Subject: Hydrodemolition arm on a truck

We repair retaining walls, tunnel portals and abutments along roads. Our crews strip the damaged concrete with hand lances from scaffolds, which is slow and dangerous. We want a truck-mounted hydrodemolition arm instead. Our own workshop will build five a year, one for each depot, and keep them in repair.

The truck is given: a 32 t 8x4 chassis-cab with 24 V and power take-off hydraulics. Its frame is 800 mm wide and ends 7,300 mm behind the first axle; the cab ends 350 mm behind that axle. At the nose is a flat mounting face, 1,040 mm wide, from 420 to 972 mm above the road. The pump plant rides on the same truck in a standard 20-foot container on standard locks. On the road the machine may be 2.55 m wide and 4.0 m high, with the arm stowed. Dry, it may weigh 21 t.

The jets take 71 l/min at 2,500 bar and push back with 840 N. The head must also carry 100 kg. We strip walls from 0.5 to 6 m above the road, at least 0.4 m in one pass, while the truck creeps along at up to 8 m/min on gradients to 5%. The driver can't hold a perfect line: allow 1.2 m in all across the truck. The surface itself waves by 40 mm. Now and then we strip a soffit ahead of the truck.

A seven-hour shift has to run on the machine's own fuel, and the jets must keep going for eight minutes while we change water tankers.

Everything works outdoors in spray, grit and flying chips. The operator walks beside the machine. Anyone near it must be able to stop it, and a stop must cut the water too.

# The design

**What the wall asks of the arm**

71 l/min is 1.18 kg/s. At 2,500 bar the water leaves at about 707 m/s, so the reaction is 840 N, as the brief says. That is small beside the weight of the arm. The heaviest case is the arm straight out and level, the head pointing ahead with 100 kg at its face. The second case is sideways: the head presses on a wall beside the truck, and the column must not turn away.

**Ahead of the cab, on a cross slide**

A 6,058 mm container on a frame that ends at 7,300 mm leaves at most 892 mm behind the cab. A column would fit there, but cab and container would block a level arm everywhere except to the sides. It goes on the truck's nose, where it also reaches ahead and the driver sees the head.

Slewing alone could correct a wandering line, but it also moves the head along the wall and turns it. A carriage that runs straight across the truck does neither. It travels 750 mm each way on two size 55 ball rails, 300 mm apart, on a 150 x 300 x 10 mm box beam. The level arm's moment, with the overhang of column and carriage, is about 39 kN m. Over 300 mm and two blocks this is 65 kN a block, against 190 kN static. An 825 N m oil motor on a pinion of 36 mm pitch radius gives 21 kN after friction, against about 3 kN of wall force.

**A knuckle boom for six metres of wall**

A mast with a slide would need about 5 m of travel, and would have to fold to pass under 4 m. A knuckle boom folds anyway. The main boom is 1,700 mm long. The outer boom grows from 2,460 to 4,460 mm. One stage can't give those 2,000 mm out of a shell 1,430 mm long, so there are two, of 900 and 1,100 mm.

Masses are estimates. At the knuckle: 230 kg at 2.2 m, 143 kg at 4.84 m, 120 kg at 5.64 m and the payload at 5.94 m make 24.2 kN m. The hoses add up to 2 kN m, and pressing on a wall ahead 0.4, which makes 26.6. At 280 bar a 100 mm cylinder would give only about 26 kN m after friction at its weakest angle, which is this one. The 105 mm cylinder gives 28.5. At the shoulder the weights need 35 kN m, and hoses and wall up to 4 more. The 90 mm cylinder pushes 178 kN on a 334 mm lever, 59 kN m.

The extensions are hexagons of 5 mm steel with tall upright sides, whose pads hold the head's twist. The last one sees about 8.5 kN m downward and 5.9 kN m sideways at its support, which adds up to some 210 MPa at a corner.

**Turning the column against the wall**

One cylinder on a crank loses its lever before it has turned 180 degrees. A rack with a piston at each end keeps it. A 100 mm piston at 160 bar pushes 126 kN on the pinion's 108 mm pitch radius: 13.6 kN m, or 11.9 after friction.

**Letting the head ride on the wall**

A rigid head would turn every wave of the wall into a jolt on the boom. The head instead slides 50 mm on two chromed rods, and skids keep the nozzles 35 mm off the concrete. Two springs push with 1.74 kN at the start and 2.48 kN at the end. They must beat 840 N of jet and about 610 N of friction. For soffits, nuts on the sleeves move the springs forward 36 mm, which raises the start to 2.27 kN, still too little for jet, friction and the head's 1.19 kN.

A helical rotary actuator pitches the wrist. With the head level and straight ahead it needs 3.4 kN m. Pressing on a wall ahead adds up to 3.0 kN x 127 mm = 0.4 kN m. These 3.8 are slightly more than the 3.7 of the next smaller size, so it is one rated at 4.6. A self-locking worm drive below it turns the head square to the wall.

**Water through a spinning bar**

Fixed nozzles would cut grooves. Six nozzles on a bar, out to a radius of 250 mm, sweep a 500 mm band. At 775 rpm and 8 m/min the head advances 10 mm a turn. An oil motor drives the hollow shaft through a 2:1 belt, which leaves the shaft's tail free for the water swivel.

Beside the tail's sealing cone the shaft is 12 mm thick round a 6 mm bore. The equivalent stress there is 1.73 x 250 x 1.33 = 575 MPa. Annealed 316 would yield, so shaft and bar are cold-worked 316 of 900 MPa, autofrettaged.

**Five machines a year, from plate and bar**

Five a year don't pay for castings or press tools. Column, booms, carriage and wrist are mostly S355 plate, laser- or plasma-cut, folded and welded. Pivot bores are finished after welding, since the heat moves them. Bosses, pins and the slew's bushes are turned. The slew's shaft and rack are 42CrMo4 with hardened teeth. The shroud's walls are wear steel, and the water tank is stainless. Container walls are 2 mm folded sheet on box-section rails.

Bought are the truck with its creep drive, the pump unit, boom cylinders, rotary drives, valves, guides, sensors and hoses.

**Oil, hoses and stops**

Hoses climb behind the column and run along the main boom through loops. Bights beside the outer boom give 2,300 mm, where the extensions, drawn 640 mm out, have 1,360 mm still to go. In the jib and behind the head the pressure hose bends at a radius of 300 mm; it allows 250.

Two stop channels run through buttons on the controller, at the road side, the pump, the rear, both ends of the bumper, in the cab and on the radio remote. Without current the oil unloads, the spools centre, the creep brake closes and the dump valve opens the water to the tank.

**Putting it together**

Subframe and loaded container go on before the beam. The carriage slides on from one end, and the bumper's arms close the rails and become its end stops. The slew shaft drops in from above and the column bolts to its flange. Booms, extensions, wrist and head follow. The belt is fitted on the open lid of its case, so both pulleys can be seen while it is tightened. For service the rear panels unbolt and the pump unit slides out.

**Against the brief**

- Jets: not yet met. The pump gives 2,500 bar and 71 l/min, but hose, swivel and shaft lose some pressure before the nozzles. The pump unit must be ordered for 2,500 bar plus that loss, which has to be worked out from the hose's bore and length. Its stop at 2,650 bar and its safety valve at 2,750 must rise with it, within the 3,000 that swivel and nozzles allow. The fatigue life of the shaft, and of the bar at its crossing bores, is also to be tested.
- 100 kg at the head: not shown yet, to be tested at full reach. Pressed far in on a wall ahead, the level arm asks 26.6 of the knuckle's 28.5 kN m, too close for estimated masses, and 3.8 of the pitch drive's 4.6. With both booms in line 15 degrees below level, the wall's lever is 1.28 m and the sum about 29: missed. The masses must be weighed, and the controller must keep the knuckle folded there, where its cylinder has more lever.
- Wall from 0.5 to 6 m: met. The cut starts at about 0.39 m. With the main boom at 75 degrees and the outer boom at 36, the rotor's centre is at 6.6 m.
- 0.4 m a pass: met, 0.5 m.
- 8 m/min on 5%: met. The axles turn at 18 degrees a second, 10 m/min, and pull 22 kN against about 14.
- 1.2 m across: met, 1.5 m.
- 40 mm waves: met driving forward, up to 3.3 m from the column on 5%, and 3.9 m on a level road; backing up is to be tested. The water stops at either end of the float, so the waves use it from 5 to 45 mm. Pressed in 45 mm, springs and friction need 2.41 + 0.61 = 3.02 kN, which the slew's 11.9 kN m hold to a lever of 3.9 m. The top and the lowest pass of a 6 m wall can both be made at 3.1 m, which leaves 2.5 kN m for the skids' drag when the truck backs up. Nose down on 5%, the arm's weight takes up to 0.05 x 35 = 1.8 kN m; the other 10.1 hold to 10.1 / 3.02 = 3.3 m, driving forward. Backing up on that slope, at 3.1 m, leaves only 2.5 - 1.8 = 0.7 kN m for the drag. That is about 0.5 x (3.02 - 0.84) kN x 1.2 m = 1.3, more than this worst case leaves, so nose down on that slope the wall must be stripped driving forward. Farther out the head uses only part of its float, or none.
- Soffits: to be tested, with the 100 kg and without. Jet and head take 2.03 kN of the 2.27, which leaves 0.24 for friction's 0.61, so these springs fall short even without the 100 kg. The kit needs a stronger pair of the same length and outside diameter, fitted for soffits only, of 9 mm spring steel with 14 working coils. With the nuts forward they start at 25.9 N/mm x 154 mm = 4.0 kN, against 2.03 + 0.98 + 0.61 = 3.62. Pressed in 45 mm, they and friction make 5.15 + 0.61 = 5.76 kN. With the extensions in, that is 5.76 x 2.6 = 15 kN m at the knuckle; boom, wrist and hoses add up to 11, which makes 26 of its 28.5. The knuckle can press upward only with the extensions mostly in.
- 21 t dry: met, an estimated 18.5 t. Axle loads are to be weighed.
- Road size: truck and container are 2.54 m wide without the mirrors, and 3.99 m high. Springs and tyres vary by more than the 9 mm left, so the subframe's height must be matched to the truck. A stowed pose for the arm inside that width is not worked out, so this target is missed. Its joint angles, and what holds the arm in them, must be worked out before a machine takes to the road. The last 20 degrees of the knuckle's fold also need the shoulder raised.
- Seven hours: met, 700 l at 80 l/h last over 8 hours.
- Eight minutes without supply: met, about 700 l between float valve and low-level switch last 10 minutes.
- Truck's mounting face, container locks and 24 V: met in size. The beam's two plates span 1,000 x 540 of the face's 1,040 x 552 mm, the locks stand 2,259 x 5,853 mm apart, and valves and sensors take 24 V. The face's permitted moment must be asked of the truck's maker.
- Stops that cut the water: met in the circuit, to be proved on each machine. A bystander at the arm has none of the other buttons in reach, so each end of the bumper has one, in both channels. At full reach the head is over 6 m ahead of them: missed there until a barrier or a nearer button is added.
- Spray, grit and chips: slew, float rods and rotor have seals or wipers, whose life is to be tested.
- Five a year: met, no piece needs its own mould or die. For repair, pads, skirt and nozzles unscrew and bushes press out.

The model that follows doesn't have the pump's higher pressure, the stowed pose, or the barrier or nearer button for the head yet. All three must be settled before release. The stronger springs for soffits aren't in it either, so they must be ordered apart.

design.py (build123d, millimetres) builds the pieces and their assembly, and ends with product, the parts list, where each made piece names the folder of its shop programs. Its other words: bodies: what moves as one, the first standing still; joins: how the copies of a body hold; joints: a tree, each at 0 in the pose drawn; stops: copies that meet at the end of a range; loops: pins that close a linkage; couples: gears, screws, belts and cables; rolls: how it runs on the floor; springs: their two ends; cables: drawn only; order: each copy with the way it comes from, and how far; show: about six seconds of the product at work; along: threaded on before the wire is fixed; yearly: how many are made in a year; spec: the ratings, loads, sizes and flows of such a product; drives: what moves each axis; tools: tool points with their payload; unit: two parts of one bought reducer or screw. Part 1 of 7:

FILE: design.py
"""Truck-mounted hydrodemolition arm: a knuckle boom with a shrouded jet rotor, ahead of an 8x4 truck with a pump container."""

import functools
import math

from build123d import *


SLEW = 20  # toward the truck's right
SHOULDER_ANGLE = 1  # main boom above level
KNUCKLE_ANGLE = 35  # outer boom below the main boom
FIRST_OUT = 640
SHIFT_TRAVEL = 750  # to each side
SLEW_TRAVEL = 90  # to each side
SHOULDER_LIMITS = (-15, 75)
KNUCKLE_FOLD = 140
STROKES = (900, 1100)  # of the first and the second extension
PITCH_RANGE = (-70, 70)  # the actuator's shaft is clocked to reach its own stop 2 degrees below this, short of where the swivel's encoder would meet the tip valve
SWIVEL_TRAVEL = 90  # to each side
FLOAT_TRAVEL = 50
BOOM_BAR, MOTOR_BAR, SLEW_BAR = 280, 180, 160  # oil pressure at the lift and knuckle cylinders, at the motors and the slew's shock valves, and at the slew
WATER_BAR, JET_NEWTONS = 2500, 840  # and the reaction of 71 litres a minute

# ---- Screws, welds and sheet
PITCH = {3: 0.5, 4: 0.7, 5: 0.8, 6: 1, 8: 1.25, 10: 1.5, 12: 1.75, 14: 2, 16: 2, 20: 2.5, 36: 4}
CLEAR = {3: 3.4, 4: 4.5, 5: 5.5, 6: 6.6, 8: 9, 10: 11, 12: 13.5, 14: 15.5, 16: 17.5, 20: 22, 36: 39}
HEXAGON = {6: (10, 4), 8: (13, 5.3), 10: (16, 6.4), 12: (18, 7.5), 16: (24, 10), 20: (30, 12.5)}  # across flats, head height
LOCK_NUT = {6: (10, 5.2, 7), 8: (13, 6.8, 9.2), 10: (16, 8.4, 11.4), 16: (24, 14.8, 19.6), 20: (30, 18, 24)}  # across flats, height of the hexagon, height in all
SOCKET = {3: (5.5, 2.5), 4: (7, 3), 5: (8.5, 4), 6: (10, 5), 8: (13, 6), 10: (16, 8), 12: (18, 10), 14: (21, 12), 16: (24, 14)}  # head, key
WELD_PLAY = 0.4  # of a boss or tube in the cut hole that it is welded into; a plasma-cut hole is dressed to it
LEAD_IN = 1
EDGE_BREAK = 0.5  # cut and sawn steel that isn't tumbled has its edges dressed by hand with a flap disc, before any paint; they are drawn square
FIT = 0.05  # off a pin or journal
BEND_RADIUS = {1.5: 2, 2: 3, 3: 4, 4: 12, 5: 10, 6: 15, 8: 20}  # inside, by thickness
GREASE_THREAD, GREASE_PITCH = 8, 1

# ---- Truck
TYRE_R, TYRE_W, RIM_R, RIM_OFFSET, RIM_DISC = 535, 315, 286, 175, 15  # 315/80 R22.5
STUDS, STUD_CIRCLE, HUB_D = 10, 335, 280
AXLES = (0, 1700, 5150, 6500)
FRONT_TRACK, REAR_TRACK = 2070, 1820
AXLE_D, SPINDLE_END = 90, 1150
PROPELLER_Z, CREEP_Y, AXLE_RATIO = TYRE_R + AXLE_D + 1, 3500, 4.3
FRAME_X, FRAME_Z, FRAME_END = 400, (830, 1120), 7300
NOSE_Y = -1385  # face of the truck's front mounting plate
CAB_FRONT, CAB_REAR, CAB_HALF = -1400, 350, 1150
CAB_ROWS = [(1380, CAB_HALF, CAB_FRONT, CAB_REAR), (2000, CAB_HALF, CAB_FRONT, CAB_REAR), (2200, CAB_HALF, -1370, CAB_REAR), (2960, 1120, -1230, CAB_REAR),
            (3110, 1100, -1180, 340), (3180, 1065, -1130, 320), (3230, 1000, -1060, 280), (3260, 900, -950, 200)]  # height, half width, front, rear
CAB_BOW, CAB_CORNER, CAB_WALL, CAB_FLOOR = 90, 230, 50, 1750
COWL, COWL_SWEEP = (1075, 2005, 2955), (900, 2085)  # half width, bottom, top; where its lower corners start to rise, and to what height
SCREEN = (1010, 2205, 2925)
SIDE_WINDOW = (-1060, -380, 2220, 2860)
REAR_WINDOW, REAR_WINDOW_AT = (520, 420, 70), (400, 2560)
GRILLE_HALF, GRILLE_Z, GRILLE_BACK = 790, (975, 1640), -1320
GRILLE_BARS, GRILLE_TEETH, GRILLE_RIM, MESH_T = ((1510, 780), (1360, 780), (1200, 770), (1050, 690)), (220, 400, 580), 30, 12  # bars: height, half width
DOOR_HANDLE, ROOF_PLUG, STEP_ZS, SUMP_GUARD = (-400, 1635), (-640, 3140), (510, 810), (480, 355, 420)  # sump guard: half width, bottom, top
MIRROR_Y, MIRROR_ARMS, MIRROR_ROOT = -1110, (2180, 2890), 1165
LIGHT_BAR_Y, LIGHT_BAR_Z = -860, 3285
WING_R, MUDGUARD_R, WING_X, WING_HALF, SIDE_MARKER_AT = (690, 940), (640, 720), 1050, 195, (-600, 1010)
SIDE_GUARD_Y = (2450, 4400)
OIL_TANK_Y, OIL_TANK_L = 2980, 700
COOLER_Y, COOLER_Z, COOLER_HOLES, COOLER_FOOT = 4130, 975, (80, 200), 12  # the oil cooler's foot, on the frame's right web
COOLER_CORE, COOLER_DROP, COOLER_OUT, COOLER_FAN, COOLER_MOTOR = (420, 360, 65), 280, 300, (330, 60), (110, 50)  # its middle lies below the foot's, its inner face out from the web
OIL_FILTER, COOLER_PORTS = (110, 160, 60), 56  # diameter and length of the can, height of its head
CAB_STOP_AT = (250, -1000, 2230)  # on the dashboard

# ---- Subframe and container
BOX_L, BOX_W, BOX_H, BOX_FRONT, BOX_Z = 6058, 2438, 2591, 700, 1400  # ISO 668, 20 feet
CASTING, LOCK_SPAN = (162, 178, 118), (2259, 5853)  # ISO 1161 corner castings
BOX_SPAN = (BOX_W - 2 * CASTING[0], BOX_L - 2 * CASTING[0], BOX_H - 2 * CASTING[2])  # between the corner posts, and between the rails
BOX_MID = BOX_FRONT + BOX_L / 2
BOLSTER_YS = (BOX_MID - LOCK_SPAN[1] / 2, BOX_MID + LOCK_SPAN[1] / 2)
RUNNER, BOLSTER, SIDE_RAIL = (80, 160, 6, 12), (200, 120, 8, 16), (60, 100, 4, 8)  # box sections: width, height, wall, corner
RUNNER_L, RUNNER_CAP_T = 6000, 4
SIDE_RAIL_X, SIDE_RAIL_Z = BOX_W / 2 - SIDE_RAIL[0] / 2 - 5, BOX_Z - BOLSTER[1] / 2
RAIL_RIB, RAIL_RIBS = (10, 30, 80), 7
LOCK_COLLAR, LOCK_NECK = (61, 121, 25), 36  # the collar fills the 64 x 124 slot of an ISO 1161 casting
FLITCH, FLITCH_YS, FLITCH_HOLES, FLITCH_Z = (180, 260, 10), (850, 4450, 5825), 100, 1040
CORNER_POST, LONG_RAIL, END_RAIL, RAIL_INSET, WALL_INSET, RIB_INSET = (160, 160, 6, 12), (80, 100, 5, 10), (150, 100, 8, 16), 2, 14, 20
LONG_RAIL_L, END_FACE = BOX_L - 2 * CASTING[1], BOX_L / 2 - CASTING[1] + END_RAIL[0]
LONG_RAIL_X = BOX_W / 2 - RAIL_INSET - LONG_RAIL[0] / 2
WALL_T, FLOOR_T, SHEETS, WALL_RETURN = 2, 4, 4, 28
SIDE_PANELS, FRONT_PANELS, RIBBED_PANELS, FLAT_PANELS = 10, 3, 3, 3  # the truck's left side is ribbed at the front, and flat behind
SIDE_WAVE, FRONT_WAVE, WAVE_RADIUS = (36, 70), (45, 45), 20  # depth, run of each slope
SIDE_PANEL_W = BOX_SPAN[1] / SIDE_PANELS
FLAT_PANEL_W = (BOX_SPAN[1] - RIBBED_PANELS * SIDE_PANEL_W) / FLAT_PANELS
FLAT_YS = [BOX_MID + BOX_SPAN[1] / 2 - (FLAT_PANELS - k - 0.5) * FLAT_PANEL_W for k in range(FLAT_PANELS)]
REAR_PANEL, REAR_BOLTS, REAR_VENTS = (1050, 2530), 700, (4, 16, 215, 85)  # vents: across, up, length, width
VENT_WEB, VENT_DROP, PLENUM = 18, 100, (2060, 1700)  # the radiator's duct covers the vents of both panels, 2.3 m2
INTAKES, INTAKE_FROM, INTAKE_BLADES, INTAKE_RIM = 2, 4, 22, 40
REAR_WAY, TAIL_PIPE_D = (150, 950), 120  # diameter and height: for the tail pipe in one panel, a vent under the roof in the other
DRAIN_AT, DRAIN_D = (900, -550), 60  # on each side; hoses and leads pass through them
LOUVRE_Y, LOUVRE_Z, LOUVRE, LOUVRE_RIM, LOUVRE_T = 4480, 2650, (640, 1640), 70, 3
SLATS, SLAT_PITCH, SLAT_T, SLAT = 38, 39, 1.5, (12, 22, 17)  # its flange, and the drop and the reach of its blade
JIB_X, JIB_PLATE, JIB_HOLES, JIB_WAY = -990, (130, 80, 10), (96, 48), 40
SLEEVE_PRESS = 1  # on a rubber sleeve's outside
JIB_D, JIB_WALL, JIB_BEND, JIB_ROLL, JIB_DROOPS, JIB_LEGS = 60, 3, 180, 15, (0, 18, 60), (200, 1700, 200)
BED, BED_BOLTS = (1200, 160, 20), 1120
BED_YS = [BOX_MID + k * BOX_SPAN[1] / (2 * SHEETS) for k in range(1 - SHEETS, SHEETS)]  # one over each bearer: two for the tank, one for the filters, four for the pump unit
TANK, TANK_T, TANK_FOOT = (1000, 1400, 950), 5, (80, 1200, 8)
TANK_SOCKETS = [(0, 80), (-380, 810), (-380, 250)]  # outlet, overflow and level switch, in its rear wall
TANK_INLET, INLET_HOLE, INLET_TAIL, INLET_SEAL, BACK_NUT = (220, 890), 34, 45, (34, 43, 2.5), (41, 6)  # the float valve's G1 tail goes through the rear wall, 70 from the hatch's rim
TANK_RETURNS, HATCH_Y, HATCH, HATCH_CIRCLE = [(-150, 300), (-320, 300)], 430, (400, 460, 6), 436  # from the dump valve and the safety valve; hatch: opening, flange, its thickness
SOCKET_D, SOCKET_L, SOCKET_THREAD, SOCKET_PITCH = 45, 30, 33.25, 2.309  # G1
COUPLING_Y, FOOT_T, FOOT_H = 4500, 18, 80  # between pump and engine; the feet
SKID_H, SKID_HALF, SKID_MOUNT, MOUNTS_APART = 160, 480, (120, 50), 840  # the pump unit's common skid, and its rubber mounts
PUMP_PANEL, BOOSTER = (180, 500, 600), (220, 200)
DIESEL_TANK, DIESEL_AT, DIESEL_FEET, DIESEL_PORTS = (500, 1040, 1400), (880, 1780), 360, (-80, 380)  # 700 litres: eight hours at 80 l/h; outlet and return across it, return and filler along it
ENGINE_HALF, FUEL_FILTER, STARTER, ALTERNATOR = 380, (110, 260, 500, 560), (130, 300, 510, 420), (170, 200, 1560, 600)  # diameter, length, place along the block and height
BATTERY, BATTERY_POLES, TRAY_RIM, ISOLATOR = (276, 518, 215), (90, 205, 20), (8, 40), (80, 60)  # EN 50342-4 size C, to its lid
BATTERY_AT = [(-SKID_HALF - TRAY_RIM[0] - BATTERY[0] / 2, (a + b) / 2 - COUPLING_Y) for a, b in zip(BED_YS[4:], BED_YS[5:])]  # between the feet's bolts
FLOOR_Z = BOX_Z + CASTING[2] + FLOOR_T
BED_Z = FLOOR_Z + BED[2]
RAIL_ZS = (BOX_Z + CASTING[2] - LONG_RAIL[1] / 2, BOX_Z + BOX_H - CASTING[2] + LONG_RAIL[1] / 2)

# ---- Controller, stop buttons and feed valve, on plates that hang from the side rails
HANGER_X, HANGER_Z, HANGER_TOP = SIDE_RAIL_X - SIDE_RAIL[0] / 2, 1190, 185
CONTROL_PLATE, CONTROL_Y, FEED_OFFSET = (-450, 170, 8), 3950, -320  # its ends, from the controller's middle, and its thickness
FILL_PLATE, FILL_Y, FILL_XS = (330, 55, 10), 2505, (0, -110, 110)  # width, depth under the couplings, thickness; places for water, diesel and the stop button
CONTROL_BOX, CONTROL_WALL = (180, 280, 90), 4
BOARD, BOARD_LIFT, BOARD_HOLES = (110, 224, 1.6), 14, [(x, y) for x in (-49, 49) for y in (-80, 16, 80)]
GLAND_YS, GLAND_Z, TERMINAL_X, STOP_TERMINAL_Y = [32 * k for k in range(-3, 4)], 21, -53, 48  # a terminal's mouth faces each gland, 33 from the wall
RECEIVER, RECEIVER_SCREWS = (120, 160, 60), 190
STATION, STATION_HOLES, STATION_FLOOR = (68, 53), [(-20, -27), (20, 27)], 5  # square, height

# ---- Front beam and bumper
BEAM, BEAM_Y, BEAM_Z, BEAM_HALF = (150, 300, 10, 20), -1485, 700, 1095
BEAM_FACE = BEAM_Y - BEAM[0] / 2
BEAM_END_T, BEAM_END_HOLES = 12, (70, 200)
RAIL, RAIL_SPAN, SEAT_DEPTH = (25, 100), 300, 5  # flat bars, their centres, and the seats milled for the guides and their blocks
GUIDE, GUIDE_SCREWS, GUIDE_PITCH, GUIDE_SINK = (53, 48, 2180), 18, 120, (24, 19)  # ISO 12090 profile rail, size 55: width, height, length
GUIDE_ROOM, SLIDE_ROOM = 0.2, 0.5  # above a guide in its groove, and below a runner block in its seat, for the scatter of both widths
SLIDE, SLIDE_HOLES, SLIDE_X = (200, 100, 70), (95, 75), 240  # its long runner block; the height is over the rail's foot
MOUNT, MOUNT_X, MOUNT_HOLES = (200, 540, 25), 400, (120, 480)
SHIFT_MODULE, SHIFT_TEETH, SHIFT_AT, SHIFT_FACE = 4, 18, (255, 750), 42
SHIFT_RACK, SHIFT_RACK_SCREWS, SHIFT_RACK_PITCH = (1600, 40, 40), 6, 300
RACK_SEAT, RACK_SEAT_Z = 40, 688  # square bar
BUMPER_HALF, BUMPER_Y, BUMPER_DEPTH, BUMPER_T, BUMPER_CORNER = 1220, -2280, 210, 3, 40
BUMPER_Z, BUMPER_DIP, BUMPER_TUBE = (520, 935), 905, (60, 40, 3, 6)
BUMPER_OPENINGS = [(-430, 650, 280, 120), (430, 650, 280, 120), (0, 635, 480, 90)]  # x, z, width, height
BUMPER_LIP, BUMPER_LIP_Z, ARM_T, ARM_STOP = (2350, 20, 10), 570, 12, (-120, 170)  # the last is the stop button's place on each arm, from the beam's axis
CAP_W, CAP_H, CAP_SLOPE, CAP_HANDLE_Y = 420, 115, 55, 170
LAMP, LAMP_AT, LAMP_SCREWS, LAMP_WAY = (330, 140), (855, 675), 180, BUMPER_Y + 45
INDICATOR, INDICATOR_AT, INDICATOR_SCREWS = (120, 75), (1115, 855), 60
NUMBER_PLATE, NUMBER_Z, NUMBER_SCREWS = (520, 120), 765, 460

# ---- Carriage and slew drive, about the column's axis
COLUMN_Y = -1900
BACK_Y, BACK_T, BACK_HALF, BACK_Z = 230, 25, BEAM_HALF - SHIFT_TRAVEL, (430, 950)
CASE_HALF, CASE_FRONT, CASE_Z, CASE_T, DECK_T, COVER_T = 155, -170, (450, 880), 20, 12, 8
COVER_HALF, COVER_SCREWS, VALVE_SCREWS, VALVE_Z = 210, (485, 845), (370, 120), 700
SLEW_MODULE, SLEW_TEETH, SLEW_FACE, SLEW_Z, SLEW_BACKLASH = 12, 18, 110, 620, 0.4
SLEW_ROOT = 0.38  # root radius in modules, ISO 53 profile A
SLEW_BORE, RACK_D, RACK_PITCH_LINE, RACK_BACK, RACK_HALF, RACK_GAPS = 100, 98, 22, 42, 275, 13  # pitch line and flat back, from its axis
RACK_Y = SLEW_MODULE * SLEW_TEETH / 2 + RACK_PITCH_LINE
RACK_RATIO = -math.radians(SLEW_MODULE * SLEW_TEETH / 2)
SHOE, SHOE_SCREWS, SHOE_PLAY, GREASER_L = (120, 50), 80, 0.1, 50
SHOE_T = BACK_Y - RACK_Y - RACK_BACK - SHOE_PLAY
PISTON_L, PISTON_STUB, PISTON_PRESS = 50, (20, 20), 0.06
SEAL_GROOVE, SEAL_AT, SEAL_LIP = (85, 10), 24, 0.6  # ISO 5597 housing for a U-cup 100 x 85: root diameter, width; oversize of each lip
TUBE_D, TUBE_FROM, TUBE_CAP, TUBE_SPIGOT = 120, 100, 30, 10
VEE_ANGLE, VEE_ROOT = 60, 1.5  # ISO 9692-1 single-V groove between tube and cap, and its root face
VEE_HALF = round(((TUBE_D - SLEW_BORE) / 2 - VEE_ROOT) * math.tan(math.radians(VEE_ANGLE / 2)), 1)
TUBE_STOP = RACK_HALF + PISTON_L - RACK_RATIO * SLEW_TRAVEL
TUBE_FLANGE, TUBE_FLANGE_T, TUBE_HOLES, PORT_THREAD, PORT_PITCH = 170, 20, 124, 16.66, 1.337  # G3/8
UPPER_BOSS, UPPER_BUSH, SLEW_SEAL_W = (300, 810, 925), (250, 270, 80), 15  # diameter, from, to; bore, outside, length
BUSH_SHOULDER, SLEW_NIPPLE_Z, LOWER_NIPPLE_Z = 5, 902, 419
LOWER_BOSS, LOWER_BUSH, THRUST, LOWER_SEAL_W = (140, 395, 500), (90, 110, 70), (135, 8), 12
SHAFT_NECK, SHAFT_SHOULDER, SHAFT_FLANGE_T, SHAFT_SPIGOT, SPIGOT_PLAY = 180, 800, 30, (160, 20), 0.4
RETAINER, RETAINER_CIRCLE, MAGNET = (120, 12), 56, (10, 5)
SENSOR_BRACKET, SENSOR_DROP, SENSOR_FEET, SENSOR_SCREWS = (160, 60), 97, 270, 56
MOTOR_PILOT, MOTOR_HOLES, MOTOR_SHAFT, MOTOR_KEY = 82.5, 75, 32, (10, 3.3)  # SAE A, four bolts
SHIFT_MOTOR_L, ENCODER, TRANSDUCER = 205, (58, 45), (40, 45)  # diameter and length of an encoder, and of the head of a stroke transducer

# ---- Column and booms: along the link, then upward
FOOT_D, FOOT_Z, FOOT_CIRCLE, FOOT_SCREWS = 324, (965, 993), 286, 12
PLATE_T, FORK_T, WEB_T, COLUMN_HALF = 8, 12, 6, 57
SHOULDER, LIFT_FOOT = (-60, 2470), (235, 1150)
COLUMN_FRONT, COLUMN_REAR, COLUMN_CROWN = [(105, 1300), (15, 1900)], [(-105, 1400), (-150, 1950)], 70
COLUMN_TOE = (130, 1055)  # the corner under the lift cylinder's lug
WEB_INSET = 14
MAIN_L, CHEEK_HALF, CHEEK_R, NOSE_R = 1700, 68, 85, 62
MAIN_TOP, MAIN_BOTTOM = (100, 140), -18
MAIN_ROOT = (95, 0)  # the lower edge of the fold that closes the main boom's box behind
LIFT_HEAD, KNUCKLE_ANCHOR, ROCKER_PIN = (330, -135), (330, -5), (1500, 70)
HEAVY_PIN, BIG_PIN, SMALL_PIN = 60, 50, 40  # the heavy one carries rockers and couplers on its overhangs: 400 MPa at the relief pressure, against a yield of 650
BUSH_OD, BUSH_L, HUB_OD = {HEAVY_PIN: 65, BIG_PIN: 55, SMALL_PIN: 44}, 40, {HEAVY_PIN: 100, BIG_PIN: 90, SMALL_PIN: 72}
BOSS_T, BOSS_RIM, BOSS_SPIGOT, PIN_END, SIDE_PLAY = 16, 60, 16, 14, 0.5
KEEPER, KEEPER_HOLES, KEEPER_BITE, KEEPER_PLAY = (28, 70, 6), 44, 6, 0.2
GREASE_DEPTH, GREASE_OUTLET = 54, 48
LINK_L, LINK_R, LINK_HEAD_R, LINK_T, TRUNNION_AT, TRUNNION_D = 350, 45, 58, 12, 240, 80
ROCKER_Y = 95
COUPLER_Y = ROCKER_Y + LINK_T + 2 * SIDE_PLAY
ROCKER_BOSS_D, LINK_BOSS_D, LINK_NIPPLE_AT, TRUNNION_STUB, TRUNNION_PRESS = 92, 72, 30, 45, 0.04
COUPLER_BORE = 50.1  # the bush's bore is sized last, in its boss, since the ring that runs in it swells on the trunnion
ROCKER_BOSS_Y, COUPLER_BOSS_Y = ROCKER_Y + LINK_T - BUSH_L, COUPLER_Y - 8  # their inner ends
WASHER = (66, 6)
SHELL_T, PAD, PAD_PLAY, PAD_SCREWS = 5, (100, 30, 9), 0.25, 50
PAD_SHIM = 1.5  # under each pad; the fitter takes one of 0.5 to 3, in steps of 0.1, for that play at the tightest place of the stroke
STAGE_STEP = SHELL_T + PAD_SHIM + PAD[2] + PAD_PLAY
ROOF_SLOPE = 20  # of the sections' upper and lower faces; it leaves tall sides, whose pads hold the head's twist
HEXAGONS = [(79 - k * STAGE_STEP, 97 - k * STAGE_STEP) for k in range(3)]  # from the axis to the upright and to the sloping faces
FORK_HALF, FORK_L = HEXAGONS[0][0], 520
TAILS, COLLAR_AT, COLLAR_GAP, COLLAR_T, COLLAR_RIM, SHELL_LIP = (145, 125, 135), 1540, 160, 25, 24, 10  # with both extensions in
PITCH_AT, ACTUATOR_FOOT, TIP_PLATE, TIP_HOLES = 3100, 110, (230, 196, 20), (150, 144)
STAGE_FROM = (TAILS[0], TAILS[1] + FIRST_OUT, TAILS[2] + FIRST_OUT)
COLLARS = (COLLAR_AT, COLLAR_AT + COLLAR_GAP + FIRST_OUT, COLLAR_AT + 2 * COLLAR_GAP + FIRST_OUT)
STAGE_TO = (COLLARS[0] + COLLAR_T + SHELL_LIP, COLLARS[1] + COLLAR_T + SHELL_LIP, PITCH_AT - ACTUATOR_FOOT - TIP_PLATE[2])
TAIL_PAD_AT, MOUTH_PAD_AT, TAIL_PAD_THREAD, MOUTH_PAD_THREAD = 52, 75, 5, 6
RAM_AT, RAM_L, RAM_D, RAM_FLANGE, RAM_HOLES, RAM_SPIGOT, RAM_REST_AT = (52, 178), 1500, 60, 80, 56, 50, 560
RAM_CLAMPS, RAM_BAND = (-325, -650, -975), RAM_D + 4  # the last band lies in the rest
BAND_AT, BAND_L = 610, 130
TIP_DRAIN_D, TIP_DRAIN_AT = 12, 18  # beside the tip plate, it lets out the rain and spray that run down inside the second extension
RAM_WASHER, RAM_ROD_HOLE = (21, 50, 12), 32  # spherical washers on each side of a wide hole let a rod find its own line
RAM_SHOULDER, RAM_THREAD_L = COLLAR_GAP - RAM_WASHER[2], COLLAR_T + 2 * RAM_WASHER[2] + 28
TIP_VALVE_AT, TIP_VALVE_SCREWS = (2730, -150), (170, 70)
LOOP_WIRE, LOOP_W, LOOP_H, LOOP_BEND, LOOP_PAD, LOOPS_AT = 8, 108, 56, 16, (112, 20, 5), (580, 1400)
HOSE_EYE, HOSE_LOOP_AT = (190, -240), (255, 62)  # where the water hose hangs beside the outer collar, and where it crosses the carrier

# ---- Wrist and head
ACTUATOR_D, ACTUATOR_HALF, ACTUATOR_CIRCLE, YOKE_T, YOKE_R = 170, 126, 105, 12, 85
YOKE_BOLTS, YOKE_THREAD, YOKE_WASHER = 10, 16, (17, 30, 4)  # in each of the actuator's flanges, which grip the yoke on bare, degreased faces
POST_AT, POST_D, POST_WALL, POST_Z = 280, 140, 6, (-395, -150)
POST_FLANGE, POST_CIRCLE, HORN_AT, HORN_H = 226, 192, 225, 370
DRIVE_TOP, DRIVE_BOTTOM, DRIVE_D, DRIVE_CIRCLE = POST_Z[0] - YOKE_T, -515, 290, 160
WORM_AT, WORM_R, WHEEL_R, WORM_RATIO, WORM_MOTOR_END = (130, -468), 23, 106, 62, -330
CARRIER_HALF, SLEEVE_AT, SLEEVE_X, SLEEVE_D, BULKHEADS = 112, (62, -280), (145, 555), 60, (240, 310)
SLEEVE_L, SLEEVE_BORE, WIPER, SLEEVE_NIPPLE_AT = SLEEVE_X[1] - SLEEVE_X[0], 42, (50, 7), 60
SLEEVE_NOSE_D, SLEEVE_PITCH, SLEEVE_RELIEF, ROD_TAIL, ROD_LEAD_IN = 56, 2, 6, 10, 3
CARRIER_TOP, CARRIER_BASE_T, CUSHION_AT, CUSHION_SCREWS = -195, 20, (380, -72), 96
GUARD_X, GUARD_HALF, GUARD_Z, GUARD_FLANGE, GUARD_SCREWS = 615, 170, (-400, 140), 65, (-270, -127, 16)
GUARD_BRIDGE = (2 * (GUARD_HALF - WEB_T - BEND_RADIUS[WEB_T]), 120, 12)
GUARD_WAYS = (60, 16)  # for the swivel's inlet and the pickup's lead
SPRING_D, SPRING_WIRE, SPRING_COILS, SPRING_FREE = 80, 8, 13, 370
SETTING_NUT, SETTING_AT, SETTING = (80, 11, 7, 3), 347, 36  # DIN 981 KM12: diameter, height, width and depth of its slots; the start of its thread, and its travel
DRAW_ROD, DRAW_FROM, DRAW_WAY, BUFFER = (16, 620), 220, 22, (50, 20)  # its nut draws the springs up, and lets them out to their free length before it comes off
FLOAT_SENSOR, FLOAT_SENSOR_AT, FLOAT_SENSOR_SCREWS, PLUNGER = (120, 28, 30), (485, 72), (60, 46), (8, 120)
HOSE_BEND, HOSE_SWERVE, HOSE_RUN, FERRULE_L, HOSE_COUPLING, WATER_LOOP_H = 300, 30, 265, 100, (34, 120), 100  # the pressure hose allows a radius of 250
ROTOR_Z, SHROUD_X, SHROUD_AF, SHROUD_DEPTH, SHROUD_T, WALL_X = -127, 900, 700, 274, 4, 1200  # the steel reaches past bar and nozzles
SKIRT, SKIRT_STRIP, SKIRT_SCREWS, SKIRT_LINE = (145, 289, 8), (40, 270, 4), 190, 1080
SKID_BAR, SKID_W, SKID_BEND, SKID_AT = 20, 280, 60, 395
BELT_PITCH, BELT_W, PULLEY_TEETH, BELT_CENTRES = 8, 20, (44, 22), 145.29  # HTD 8M, 70 teeth
BELT_CASE, BELT_CASE_MID, BELT_CASE_SCREWS, BELT_CASE_DOWELS = (290, 170), 60, (250, 130), (130, 144)
DOWEL, DOWEL_SLIP, DOWEL_SLOT_L, DOWEL_DEPTH, CIRCLIP_GROOVE = (6, 20), 6.02, 8, 12, (23.9, 1.3)
BASE_T, LID_T, POCKET_DEPTH, POCKET_R = 48, 42, 23, (66, 40)
BEARING, BEARING_RING, ROTOR_SEAL, SPACER_L, PULLEY_L = (25, 52, 15), 33.6, (30, 47, 7), 4, 38  # 6205
BEARING_FLOAT = 0.4  # end room of the front bearing in the belt case; the jets hold the rear one on the floor of its seat in the lid
ROTOR_NOSE, ROTOR_TAIL, ROTOR_BORE, ROTOR_FLATS = 186, 112, 6, (27, 60, 95)  # flats: across, from, to
NOSE_THREAD, TAIL_THREAD, THREAD_RELIEF = (16, 1.5, 14), (14.29, 1.411, 16), 3  # M16 x 1.5 and 9/16-18 UNF: diameter, pitch, length
STAND_OFF = 1  # of a shoulder or hexagon from its port's face, so that the cone seats
ROTOR_KEY, SWIVEL_CIRCLE, SWIVEL_L, PICKUP_AT, PICKUP_GAP = (8, 7, 36), 76, 230, (0, -56), 1.5
PULSE_WHEEL, PULSES, MOTOR_PULLEY_L = (124, 3, 16), 6, 33  # diameter, thickness, width of a gap
ROTOR_MOTOR_PILOT, ROTOR_MOTOR_HOLES, ECCENTRIC, SPANNER_HOLES = 63, 96, (78, 1.5, 10), (3, 12)
LEAK_PORT = (15, 0, -127)  # the end of the case drain's adaptor, on the motor's rear
BAR_D, BAR_L, BAR_BORE, BAR_FLAT, BAR_HUB, NOZZLE_RADII, NOZZLE_WAY = 62, 560, 6, 29, 90, (150, 200, 250), 3.5
SEAT_ANGLE, NOSE_ANGLE = 60, 58  # coned-and-threaded high-pressure joint: the sharper nose seals on the line round its tip
HUB_PORT, NOZZLE_PORT, PLUG_PORT = (*NOSE_THREAD[:2], 16.5, 10, 8), (10, 1, 13, 5.8, 4.5), (14, 1.5, 16, 10, 8)  # diameter, pitch and depth of thread, diameters of the seat's mouth and of the sealing line
BAR_YOKE, BAR_CHEEK, BAR_CAP_T, BAR_SCREWS = (100, 80, 26), 2 * BAR_FLAT - 0.3, 8, (81, 50)  # the cap draws the bar onto the hub's floor
LOCKING_BUSH, SLINGER, SLINGER_GAP = (41, 25, 62, 19), (90, 6), 1.5  # diameter and length of sleeve and of flange
WEEP_D, CASE_DRAIN_D, LANTERN = 3, 7, (24, 52, 54)  # lantern: width of its legs, room between them, length
WEEP_SPOT = (6, 24)  # the spot face at each weep hole of the nozzle bar: its diameter, and its floor from the bar's axis

UP = (Align.CENTER, Align.CENTER, Align.MIN)
DOWN = (Align.CENTER, Align.CENTER, Align.MAX)
CUT = Mode.SUBTRACT


# ---------------------------------------------------------------- sketches and stock shapes


def outline(*corners):
    """A face through corners (x, y) or (x, y, radius)."""
    points, stops = [Vector(*c[:2]) for c in corners], []
    for k, p in enumerate(points):
        r = corners[k][2] if len(corners[k]) > 2 else 0
        back, on = (points[k - 1] - p).normalized(), (points[(k + 1) % len(points)] - p).normalized()
        half = math.radians(back.get_angle(on)) / 2
        reach = r / math.tan(half)
        stops.append((p + back * reach, p + (back + on).normalized() * (r / math.sin(half) - r) if r else None, p + on * reach))
    edges = []
    for k, (first, middle, last) in enumerate(stops):
        if (first - stops[k - 1][2]).length > 1e-6:
            edges.append(Edge.make_line(stops[k - 1][2], first))
        if middle is not None:
            edges.append(Edge.make_three_point_arc(first, middle, last))
    face = Face(Wire(edges))
    return face if face.normal_at().Z > 0 else outline(*corners[::-1])


def oblong(x0, x1, y0, y1, r=0):
    return outline((x0, y0, r), (x1, y0, r), (x1, y1, r), (x0, y1, r))


def round_circles(a, b, centres):
    """The face inside a band round a circle of radius a at the origin and one of radius b further along x."""
    lean = math.degrees(math.acos((a - b) / centres))
    near, far = [polar(a, k * lean) for k in (1, -1)], [turned((b, 0), k * lean, (centres, 0)) for k in (1, -1)]
    return Face(Wire([Edge.make_three_point_arc(near[0], (-a, 0), near[1]), Edge.make_line(near[1], far[1]), Edge.make_three_point_arc(far[1], (centres + b, 0), far[0]), Edge.make_line(far[0], near[0])]))


def strip(points, t, r=None):
    """The section of a bent sheet whose middle runs through the points."""
    r, line, sides = r or BEND_RADIUS[t], [Vector(*p) for p in points], ([], [])
    for k, p in enumerate(line):
        before = (p - line[k - 1] if k else line[1] - p).normalized()
        after = (line[k + 1] - p).normalized() if k < len(line) - 1 else before
        left = Vector(-before.Y - after.Y, before.X + after.X) / (1 + before.dot(after)) * t / 2
        turn = before.cross(after).Z
        for corners, hand in zip(sides, (1, -1)):
            q = p + left * hand
            corners.append((q.X, q.Y, 0 if abs(turn) < 1e-9 else r if turn * hand > 0 else r + t))
    return outline(*sides[0], *sides[1][::-1])


def box_section(w, h, wall, r):
    return oblong(-w / 2, w / 2, -h / 2, h / 2, r) - oblong(wall - w / 2, w / 2 - wall, wall - h / 2, h / 2 - wall, r - wall)


def half_section(*corners):
    """Half the section of a round piece about z: corners (radius, z)."""
    return Plane.XZ * outline(*corners)


def ring_section(bore, d, z0, z1, lead=LEAD_IN):
    """Half the section of a ring with all its edges broken."""
    a, b = bore / 2, d / 2
    return half_section((a, z0 + lead), (a + lead, z0), (b - lead, z0), (b, z0 + lead), (b, z1 - lead), (b - lead, z1), (a + lead, z1), (a, z1 - lead))


def block(x0, x1, y0, y1, z0, z1, r=0):
    solid = Solid.make_box(abs(x1 - x0), abs(y1 - y0), abs(z1 - z0), Plane((min(x0, x1), min(y0, y1), min(z0, z1))))
    return solid.fillet(r, solid.edges()) if r else solid


def rod(start, end, d):
    run = Vector(end) - Vector(start)
    return Solid.make_cylinder(d / 2, run.length, Plane(start, z_dir=run))


def blind_thread(d, depth, pitch=None, drilled=None):
    """The room of a tapped hole that goes down from z = 0, with the drill's run-out and point."""
    pitch = pitch or PITCH[d]
    core, drilled = round((d - pitch) / 2, 1), drilled or depth + 2 * pitch
    return Solid.revolve(half_section((0, 0), (d / 2, 0), (d / 2, -depth), (core, -depth), (core, -drilled), (0, -drilled - 0.6 * core)), 360, Axis.Z)


def cone_length(wide, narrow, angle):
    return (wide - narrow) / 2 / math.tan(math.radians(angle / 2))


def port_floor(port):
    """The depth of the flat floor in which a water port's seat is sunk."""
    return port[2] + 2 * port[1]


def nose_cone(port):
    """The cone of what is screwed into a water port that goes down from z = 0: its corner on the seat, and its outer one."""
    d, pitch, _, mouth, tip = port
    neck, low = d - pitch - 1.3, -port_floor(port) - cone_length(mouth, tip, SEAT_ANGLE)
    return [(tip / 2, low), (neck / 2, low + cone_length(neck, tip, NOSE_ANGLE))]


def hexagon_bar(flats, z0, z1):
    corners = [(flats / math.sqrt(3) * math.cos(k * math.pi / 3), flats / math.sqrt(3) * math.sin(k * math.pi / 3)) for k in range(6)]
    return Solid.extrude(Pos(0, 0, z0) * outline(*corners), (0, 0, z1 - z0))


def polar(r, degrees):
    return r * math.cos(math.radians(degrees)), r * math.sin(math.radians(degrees))


def circle_of(d, count, start=0):
    return [polar(d / 2, start + 360 * k / count) for k in range(count)]


def corners_of(w, h, x=0, y=0):
    return [(x + i * w / 2, y + j * h / 2) for i in (-1, 1) for j in (-1, 1)]


def gear_outline(module, teeth, backlash, rounding=0.2):
    """Involute teeth of 20 degrees, with the root fillet that a basic rack with rounded tips leaves; one points along x."""
    pitch, pressure, nose = module * teeth / 2, math.radians(20), rounding * module
    base, tip, root = pitch * math.cos(pressure), pitch + module, pitch - 1.25 * module

    def flank(r):
        a = math.acos(base / r)
        return r, math.degrees((math.pi * module / 2 - backlash) / (2 * pitch) + math.tan(pressure) - pressure - math.tan(a) + a)

    def root_fillet(slope):
        land = math.pi * module / 4 + backlash / 2 - 1.25 * module * math.tan(pressure) - nose * (1 - math.sin(pressure)) / math.cos(pressure)
        rolled, (x, y) = (1.25 * module - nose) / math.tan(math.radians(slope)), polar(nose, slope)
        return math.hypot(rolled + x, root + nose - y), 180 / teeth - math.degrees(math.atan2(rolled + x, root + nose - y) - (rolled - land) / pitch)

    stops, edges = [root_fillet(slope) for slope in (90, 55, 35, 25, 20)], []
    stops += [flank(stops[-1][0] + (tip - stops[-1][0]) * f) for f in (0.1, 0.25, 0.6, 1)]
    for k in range(teeth):
        points = [polar(r, 360 * k / teeth + angle) for r, angle in [(r, -a) for r, a in stops] + [(tip, 0), *stops[::-1], (root, 180 / teeth), (root, 360 / teeth - stops[0][1])]]
        edges += [Edge.make_three_point_arc(*points[i : i + 3]) for i in range(0, len(points) - 1, 2)]
    return Face(Wire(edges))


def rack_gaps(module, count, backlash, rounding=0):
    """The gaps of a rack along x, about its pitch line y = 0; one lies at x = 0."""
    half = lambda y: math.pi * module / 4 + backlash / 2 + y * math.tan(math.radians(20))
    low, high, r = -1.25 * module, 1.1 * module, rounding * module
    return [Pos((k - count // 2) * math.pi * module, 0) * outline((-half(low), low, r), (half(low), low, r), (half(high), high), (-half(high), high)) for k in range(count)]


# ---------------------------------------------------------------- frames of the links


def seat(point, out, x=None):
    """A place whose z points out of the face that a screw, boss or fitting sits on."""
    return (Plane(point, x_dir=x, z_dir=out) if x else Plane(point, z_dir=out)).location


def side(y):
    """For a flat piece that stands upright along a link, from y toward -y."""
    return Pos(0, y, 0) * Rot(90, 0, 0)


def across(x):
    """For a flat piece that stands across a link, from x toward +x."""
    return Plane.YZ.offset(x).location


def pivot(point, angle=0):
    return Pos(point[0], 0, point[1]) * Rot(0, -angle, 0)


def turned(point, angle, origin=(0, 0)):
    c, s = polar(1, angle)
    return origin[0] + point[0] * c - point[1] * s, origin[1] + point[0] * s + point[1] * c


def bearing_of(start, end):
    return math.degrees(math.atan2(end[1] - start[1], end[0] - start[0]))


def lift_length(angle):
    return math.dist(LIFT_FOOT, turned(LIFT_HEAD, angle, SHOULDER))


def trunnion_point(fold):
    return turned((TRUNNION_AT, 0), -fold, (MAIN_L, 0))


def link_point(fold):
    """Where rocker, coupler and knuckle cylinder meet, on the main boom."""
    half = math.dist(ROCKER_PIN, trunnion_point(fold)) / 2
    return turned((half, -math.sqrt(LINK_L**2 - half**2)), bearing_of(ROCKER_PIN, trunnion_point(fold)), ROCKER_PIN)


def knuckle_length(fold):
    return math.dist(KNUCKLE_ANCHOR, link_point(fold))


SPARE = 5  # of stroke at each end of a cylinder
LIFT_CLOSED, KNUCKLE_CLOSED = round(lift_length(SHOULDER_LIMITS[0]) - SPARE), round(knuckle_length(KNUCKLE_FOLD) - SPARE)
LIFT_STROKE, KNUCKLE_STROKE = round(lift_length(SHOULDER_LIMITS[1]) + SPARE) - LIFT_CLOSED, round(knuckle_length(0) + SPARE) - KNUCKLE_CLOSED
LIFT_OUT, KNUCKLE_OUT = lift_length(SHOULDER_ANGLE) - LIFT_CLOSED, knuckle_length(KNUCKLE_ANGLE) - KNUCKLE_CLOSED
LIFT_CYLINDER, KNUCKLE_CYLINDER = (90, 50, 850), (105, 56, KNUCKLE_CLOSED - 55)  # bore, rod, end of the barrel
LINK_PIN = link_point(KNUCKLE_ANGLE)

ROAD = Location()
CARRIAGE = Pos(0, COLUMN_Y, 0)
COLUMN = CARRIAGE * Rot(0, 0, -90 - SLEW)
MAIN = COLUMN * pivot(SHOULDER, SHOULDER_ANGLE)
OUTER = MAIN * pivot((MAIN_L, 0), -KNUCKLE_ANGLE)
WRIST = OUTER * pivot((PITCH_AT, 0), KNUCKLE_ANGLE - SHOULDER_ANGLE)
HEAD = WRIST * Pos(POST_AT, 0, 0) * Rot(0, 0, SLEW - 90)
ROTOR = HEAD * seat((SHROUD_X, 0, ROTOR_Z), (1, 0, 0), (0, 0, 1))  # z toward the wall, x upward
LIFT = COLUMN * pivot(LIFT_FOOT, bearing_of(LIFT_FOOT, turned(LIFT_HEAD, SHOULDER_ANGLE, SHOULDER))) * Rot(180, 0, 0)
KNUCKLE = MAIN * pivot(LINK_PIN, bearing_of(LINK_PIN, KNUCKLE_ANCHOR))
ROCKER = MAIN * pivot(ROCKER_PIN, bearing_of(ROCKER_PIN, LINK_PIN))
COUPLER = MAIN * pivot(LINK_PIN, bearing_of(LINK_PIN, trunnion_point(KNUCKLE_ANGLE)))
RACK = CARRIAGE * Pos(-RACK_RATIO * SLEW, RACK_Y, SLEW_Z)
CONTROL, FILL_AT = seat((-HANGER_X, CONTROL_Y, HANGER_Z), (-1, 0, 0), (0, 0, 1)), seat((HANGER_X, FILL_Y, HANGER_Z), (1, 0, 0), (0, 1, 0))
FEED_VALVE, REAR_STATION = CONTROL * seat((0, FEED_OFFSET, -CONTROL_PLATE[2]), (0, 0, -1), (0, -1, 0)), seat((0, FRAME_END - 10, 1030), (0, 1, 0), (-1, 0, 0))
STOP_BUTTON = CONTROL * seat((0, CONTROL_BOX[1] / 2, CONTROL_BOX[2] / 2 + 2), (0, 1, 0), (0, 0, 1))
COOLER = seat((-FRAME_X, COOLER_Y, COOLER_Z), (-1, 0, 0), (0, 0, 1))
SHIFT_MOTOR = CARRIAGE * seat((SHIFT_AT[0], BACK_Y, SHIFT_AT[1]), (0, 1, 0), (0, 0, -1))
JIB = seat((JIB_X, BOX_MID - END_FACE, RAIL_ZS[1]), (0, -1, 0), (1, 0, 0))
LOUVRE_AT = seat((BOX_W / 2 - WALL_INSET, LOUVRE_Y, LOUVRE_Z), (1, 0, 0), (0, 1, 0))
TANK_AT = Pos(0, (BED_YS[0] + BED_YS[1]) / 2, BED_Z + TANK_FOOT[2])
FILTER_AT, PUMP_SET = Pos(0, BED_YS[2], BED_Z), Pos(0, COUPLING_Y, BED_Z + FOOT_T + SKID_MOUNT[1] + SKID_H)
HANDS = (1, -1)


# ---------------------------------------------------------------- standard parts


@functools.cache
def make_hex_bolt(d, length):
    """ISO 4017."""
    flats, head = HEXAGON[d]
    with BuildPart() as bolt:
        Cylinder(d / 2, length, align=DOWN)
        chamfer(bolt.edges().group_by(Axis.Z)[0], 0.6)
        add(hexagon_bar(flats, 0, head))
    return bolt.part


@functools.cache
def make_cap_screw(d, length):
    """ISO 4762."""
    head, key = SOCKET[d]
    with BuildPart() as screw:
        Cylinder(d / 2, length, align=DOWN)
        chamfer(screw.edges().group_by(Axis.Z)[0], min(0.6, 0.12 * d))
        Cylinder(head / 2, d, align=UP)
        add(hexagon_bar(key, 0.45 * d, d), mode=CUT)
    return screw.part


@functools.cache
def make_countersunk_screw(d, length):
    """ISO 10642."""
    with BuildPart() as screw:
        revolve(half_section((0, 0), (1.12 * d, 0), (d / 2, -0.62 * d), (d / 2, 0.6 - length), (d / 2 - 0.6, -length), (0, -length)), Axis.Z)
        add(hexagon_bar(2 * d / 3, -0.44 * d, 0), mode=CUT)
    return screw.part


@functools.cache
def make_nut(d, flats, height):
    with BuildPart() as nut:
        add(hexagon_bar(flats, 0, height))
        Cylinder(d / 2, height, align=UP, mode=CUT)
    return nut.part


@functools.cache
def make_lock_nut(d):
    """ISO 7040."""
    flats, hexagon, height = LOCK_NUT[d]
    with BuildPart() as nut:
        add(hexagon_bar(flats, 0, hexagon))
        Cylinder(0.45 * flats, height, align=UP)
        Cylinder(d / 2, height, align=UP, mode=CUT)
    return nut.part


@functools.cache
def make_ring(bore, d, length):
    """A wrapped bush, bearing ring, seal or spring, standing on z = 0."""
    with BuildPart() as ring:
        Cylinder(d / 2, length, align=UP)
        Cylinder(bore / 2, length, align=UP, mode=CUT)
    return ring.part


@functools.cache
def make_plug(d, length):
    """A dowel pin, disc magnet, rubber mount or the can of a sensor."""
    with BuildPart() as plug:
        Cylinder(d / 2, length, align=UP)
        chamfer(plug.edges().filter_by(GeomType.CIRCLE), 0.4)
    return plug.part


@functools.cache
def make_grease_nipple():
    """DIN 71412 A, M8 x 1."""
    with BuildPart() as nipple:
        revolve(half_section((1, -5.5), (4, -5.5), (4, 0), (3, 3), (2.45, 4.4), (2.45, 5.8), (3.25, 6.8), (3.25, 7.9), (1.6, 10.5), (1, 10.5)), Axis.Z)
        add(hexagon_bar(9, 0, 3))
    return nipple.part


@functools.cache
def make_fitting(thread, length, flats, height, bore):
    """An adaptor, coupling, pickup or gland: a thread under a hexagon, and a nose."""
    with BuildPart() as fitting:
        Cylinder(thread / 2, length, align=DOWN)
        add(hexagon_bar(flats, 0, min(height, 8)))
        Cylinder(0.45 * flats, height, align=UP)
        if bore:
            Cylinder(bore / 2, 2 * (length + height), mode=CUT)
    return fitting.part

def make_coned_fitting(port, flats, height, bore):
    """A nozzle holder or plug for water; z = 0 is its port's face, and its cone seals in the port's seat."""
    d, pitch, depth = port[:3]
    (r0, z0), (r1, z1) = nose_cone(port)
    with BuildPart() as fitting:
        revolve(half_section((0, z0), (r0, z0), (r1, z1), (r1, pitch - depth), (d / 2, pitch - depth), (d / 2, STAND_OFF), (0.45 * flats, STAND_OFF), (0.45 * flats, height), (0, height)), Axis.Z)
        add(hexagon_bar(flats, STAND_OFF, min(height, STAND_OFF + 8)))
        if bore:
            Hole(bore / 2)
    return fitting.part


def make_grommet(hole, bore, wall, lip=3):
    """In a wall that lies between z = 0 and z = -wall; without a lip behind it is a flanged sleeve."""
    a, b = bore / 2, hole / 2
    behind = [(b + lip / 2, -wall), (b - 1, -wall - lip), (a, -wall - lip)] if lip else [(a, -wall)]
    with BuildPart() as grommet:
        revolve(half_section((a, 3), (b + 3, 3), (b + 3, 0), (b, 0), (b, -wall), *behind), Axis.Z)
    return grommet.part


def make_lip_seal(bore, d, width):
    with BuildPart() as seal:
        a, b = bore / 2, d / 2
        revolve(half_section((a + 0.2 * width, 0), (b, 0), (b, width), (b - 0.3 * width, width), (b - 0.3 * width, 0.3 * width), (a + 0.35 * width, 0.3 * width), (a + 0.3 * width, 0.9 * width),
                             (a, 0.75 * width), (a, 0.65 * width), (a + 0.2 * width, 0.3 * width)), Axis.Z)
    return seal.part


def make_rotor_key():
    """DIN 6885 A."""
    with BuildPart() as key:
        with BuildSketch():
            SlotOverall(ROTOR_KEY[2], ROTOR_KEY[0])
        extrude(amount=ROTOR_KEY[1])
    return key.part


def make_circlip():
    """DIN 471, 25 x 1.2."""
    with BuildPart() as clip:
        with BuildSketch():
            with Locations((0, 0.6)):
                Circle(14.4)
            with Locations((0, -13.5)):
                Rectangle(11, 5.6)
            Circle(CIRCLIP_GROOVE[0] / 2, mode=CUT)
            Rectangle(3.5, 20, align=(Align.CENTER, Align.MAX), mode=CUT)
        extrude(amount=1.2)
    return clip.part


# ---------------------------------------------------------------- the truck, as it is delivered


def cab_plan(z, half, front, rear, inset=0):
    half, front, rear, flat = half - inset, front + inset, rear - inset, 0.48 * half
    return Pos(0, 0, z) * outline((-half, rear, 80), (-half, front + CAB_BOW, CAB_CORNER - inset), (-flat, front, 800), (flat, front, 800), (half, front + CAB_BOW, CAB_CORNER - inset), (half, rear, 80))


@functools.cache
def cab_skin(inset, rows=len(CAB_ROWS)):
    return Solid.make_loft([cab_plan(*row, inset).outer_wire() for row in CAB_ROWS[:rows]], ruled=True)


def front_window(half, z0, z1, r):
    return Solid.extrude(Plane.XZ.offset(1000) * oblong(-half, half, z0, z1, r), (0, -500, 0))


def cowl_opening():
    (half, low, high), (start, top) = COWL, COWL_SWEEP
    corners = [(start, low, 40), (start + 50, top - 25, 80), (half, top, 15), (half, high, 40)]
    return Solid.extrude(Plane.XZ.offset(1000) * outline(*corners, *[(-x, z, r) for x, z, r in corners[::-1]]), (0, -500, 0))


def side_window(inset=0):
    y0, y1, z0, z1 = SIDE_WINDOW
    opening = outline((y0, z0, 40), (y1, z0 + 70, 60), (y1, z1, 60), (y0 + 100, z1, 60))
    return Face(opening.outer_wire().offset_2d(-inset)) if inset else opening


def visor_pads():
    return [block(x - 60, x + 60, -1260, -1130, 3020, 3060) for x in (-500, 500)]


def make_cab():
    with BuildPart() as cab:
        add(cab_skin(0))
        add(cab_skin(CAB_WALL, 5) & block(-1200, 1200, -1500, 400, CAB_FLOOR, 3050), mode=CUT)
        add(cowl_opening(), mode=CUT)
        extrude(Plane.YZ * side_window(), amount=1200, both=True, mode=CUT)
        add(block(-GRILLE_HALF, GRILLE_HALF, -1500, GRILLE_BACK, 1300, GRILLE_Z[1]), mode=CUT)
        for hand in HANDS:
            add(rod((hand * 850, 0, TYRE_R), (hand * 1300, 0, TYRE_R), 2 * WING_R[1] + 10), mode=CUT)  # wheel arch
            seam = [(hand * (GRILLE_HALF + 5), GRILLE_Z[1]), (hand * (COWL_SWEEP[0] - 25), COWL[1] - 5)]
            add(Solid.extrude(Plane.XZ.offset(1310) * outline(*seam, *[(x + hand * 10, z) for x, z in seam[::-1]]), (0, -200, 0)), mode=CUT)  # seam of the front flap
            add([block(hand * 1143, hand * 1200, y, y + 10, 1380, 2190) for y in (-1110, -170)], mode=CUT)  # door seams
            with BuildSketch(Plane.YZ.offset(hand * CAB_HALF)), Locations(DOOR_HANDLE):
                SlotOverall(260, 140)
            extrude(amount=25, both=True, mode=CUT)  # the handle's dish
            add(Pos(hand * (CAB_HALF - 4), *DOOR_HANDLE) * block(-9, 9, -140, 140, -16, 16))  # handle
            add(rod((hand * 1040, *ROOF_PLUG), (hand * 1105, *ROOF_PLUG), 50))  # roof plug
            add([block(hand * 1080, hand * MIRROR_ROOT, MIRROR_Y - 25, MIRROR_Y + 25, z - 25, z + 25) for z in MIRROR_ARMS])
            add((cab_skin(-14, 2) - cab_skin(20, 2)) & Solid.extrude(Plane.XZ.offset(1130) * outline((hand * 830, 1400), (hand * 1300, 1400), (hand * 1300, 1990), (hand * 915, 1990)), (0, -400, 0)))  # corner deflector
            add(block(hand * 1105, hand * 1155, SIDE_WINDOW[0] + 120, SIDE_WINDOW[1] + 20, SIDE_WINDOW[3] + 8, SIDE_WINDOW[3] + 36))  # rain guard
            add([rod((hand * 950, -880, 3180), (hand * 950, -880, 3280), 36), rod((hand * 950, -880, 3270), (hand * 950, -700, 3850), 8)])  # aerial
            extrude(Plane.XZ.offset(-CAB_REAR) * Pos(hand * REAR_WINDOW_AT[0], REAR_WINDOW_AT[1]) * rear_window(), amount=CAB_WALL + 10, mode=CUT)
        add(visor_pads())
    return cab.part


def rear_window(inset=0):
    w, h, r = REAR_WINDOW
    return oblong(inset - w / 2, w / 2 - inset, inset - h / 2, h / 2 - inset, r - inset)


def make_rear_window():
    with BuildPart() as glass:
        extrude(rear_window(3), amount=3, both=True)
    return glass.part


def make_rear_rubber():
    with BuildPart() as rubber:
        extrude(rear_window() - rear_window(16), amount=9, both=True)
        add(make_rear_window(), mode=CUT)
    return rubber.part


def make_roof_camera():
    with BuildPart() as camera:
        add(block(-35, 35, -1165, -1080, 3170, 3230, 22))
        add(cab_skin(0), mode=CUT)
    return camera.part


def make_side_marker():
    with BuildPart() as lamp:
        Box(60, 90, 24, align=UP)
        fillet(lamp.edges().filter_by(lambda e: e.center().Z > 1), 10)
    return lamp.part


def make_cowl():
    """The dark surround of the windscreen, with the grab handles and wipers under it."""
    with BuildPart() as cowl:
        add((cab_skin(0) - cab_skin(40)) & cowl_opening())
        add(front_window(*SCREEN, 60), mode=CUT)
        for x in (-400, 400):
            add(block(x - 150, x + 150, -1420, -1372, 2080, 2140, 12), mode=CUT)
        for x in (-350, 480):
            add(rod((x + 260, -1335, 2090), (x + 260, -1420, 2090), 40))
            add(rod((x + 260, -1408, 2090), (x - 20, -1385, 2290), 18))
            add(rod((x - 420, -1385, 2290), (x + 50, -1385, 2290), 24))
    return cowl.part


def make_windscreen():
    with BuildPart() as glass:
        add((cab_skin(6) - cab_skin(14)) & front_window(*SCREEN, 60))
    return glass.part


def make_side_window():
    with BuildPart() as glass:
        extrude(Plane.YZ * side_window(3), amount=3, both=True)
    return glass.part


def make_window_rubber():
    with BuildPart() as rubber:
        extrude(Plane.YZ * side_window(), amount=9, both=True)
        extrude(Plane.YZ * side_window(16), amount=9, both=True, mode=CUT)
        add(make_side_window(), mode=CUT)
    return rubber.part


def make_cab_interior():
    with BuildPart() as inside:
        add(block(-950, 950, -1200, 150, CAB_FLOOR, CAB_FLOOR + 20))
        add(block(-940, 940, -1190, -880, CAB_FLOOR + 10, 2230, 60))  # dashboard
        for x in (-620, 620):  # seats
            add(block(x - 250, x + 250, -560, -40, CAB_FLOOR + 10, 2050, 60))
            add(block(x - 240, x + 240, -170, -20, 1950, 2800, 60))
        add(rod((620, -950, 2150), (620, -790, 2340), 70))
        with Locations(seat((620, -790, 2340), (0, 0.5, 0.87))):  # steering wheel
            Torus(215, 18)
            Box(430, 70, 24)
    return inside.part


def grille_face(inset=0):
    half, low, high = GRILLE_HALF - inset, GRILLE_Z[0] + inset, GRILLE_Z[1] - inset / 3
    return Plane.XZ.offset(-GRILLE_BACK) * outline((-half, high), (-half, 1200, 200), (130 - half, low, 80), (half - 130, low, 80), (half, 1200, 200), (half, high))


def make_grille():
    """Four bars in a raised rim: three with bucket teeth, one with slots."""
    with BuildPart() as grille:
        extrude(grille_face() - grille_face(GRILLE_RIM), amount=50)
        for k, (z, half) in enumerate(GRILLE_BARS):
            extrude(Pos(0, 0, z) * outline((-half, GRILLE_BACK - MESH_T), (-half, -1375), (-500, -1415), (500, -1415), (half, -1375), (half, GRILLE_BACK - MESH_T)), amount=105)
            top = (z + 85, 8) if k == 2 else (z + 110, 0)
            for x in [hand * x for hand in HANDS for x in GRILLE_TEETH]:
                extrude(Plane.XZ.offset(-GRILLE_BACK) * outline((x - 65, *top), (x - 40, z + 40, 12), (x + 40, z + 40, 12), (x + 65, *top)), amount=110, mode=CUT)
    return grille.part


def make_grille_mesh():
    """The ribbed stone guard behind the bars."""
    with BuildPart() as mesh:
        extrude(grille_face(GRILLE_RIM), amount=MESH_T)
        with BuildSketch(Plane.XZ.offset(MESH_T - GRILLE_BACK)), Locations((0, sum(GRILLE_Z) / 2 + 10)), GridLocations(0, 30, 1, 19):
            Rectangle(1280, 14)
        extrude(amount=-MESH_T / 2, mode=CUT)
    return mesh.part


def make_sump_guard():
    half, low, high = SUMP_GUARD
    with BuildPart() as guard:
        extrude(Plane.YZ * strip([(NOSE_Y + 20, high), (NOSE_Y + 20, low), (NOSE_Y + 420, low)], WEB_T), amount=half, both=True)
    return guard.part


def make_apron():
    """The truck's own bumper, with the cab's steps."""
    with BuildPart() as apron:
        rows = [(470, 1200), (1150, 1220), (1260, 1200), (1320, CAB_HALF), (CAB_ROWS[0][0], CAB_HALF - 10)]
        loft([cab_plan(z, half, CAB_FRONT, -300) for z, half in rows], ruled=True)
        add(block(-540, 540, -1500, 0, 400, GRILLE_Z[0]), mode=CUT)
        add(block(-GRILLE_HALF, GRILLE_HALF, -1500, GRILLE_BACK, GRILLE_Z[0], 1400), mode=CUT)
        add(block(-840, 840, -1250, 0, 400, 1400), mode=CUT)
        add(rod((-1300, 0, TYRE_R), (1300, 0, TYRE_R), 2 * WING_R[0]), mode=CUT)
        extrude(Plane.YZ * oblong(-690, 0, 400, 1400), amount=1300, both=True, mode=CUT)
        for hand in HANDS:
            add([block(hand * 1020, hand * 1300, -1100, -740, z, z + 260, 25) for z in STEP_ZS], mode=CUT)
            add([block(hand * x, hand * (x + 14), -1070, -770, z - 5, z + 10) for z in STEP_ZS for x in range(1060, 1190, 40)])  # treads
            add(block(hand * 1130, hand * 1300, -1100, -940, 1110, 1230, 20), mode=CUT)  # toe hold
            add(block(hand * 1185, hand * 1300, -1135, -1125, 400, 1400), mode=CUT)  # seam between corner and steps
    return apron.part


def arch(r0, r1, start, end):
    """A piece of a ring about an axle, in the plane YZ."""
    middle = (start + end) / 2
    edges = [Edge.make_three_point_arc(polar(r, start), polar(r, middle), polar(r, end)) for r in (r0, r1)] + [Edge.make_line(polar(r0, a), polar(r1, a)) for a in (start, end)]
    return Plane.YZ * Face(Wire(edges))


def make_wing():
    with BuildPart() as wing:
        extrude(arch(*WING_R, 0, 180), amount=WING_HALF, both=True)
        chamfer(wing.edges().filter_by(GeomType.CIRCLE).filter_by(lambda e: e.radius > WING_R[0] + 1), 90)
        add(block(-200, 200, -690, 690, 0, 1000), mode=Mode.INTERSECT)
        extrude(arch(WING_R[0] - 40, WING_R[0] + 1, 20, 160), amount=WING_HALF, both=True)
    return wing.part
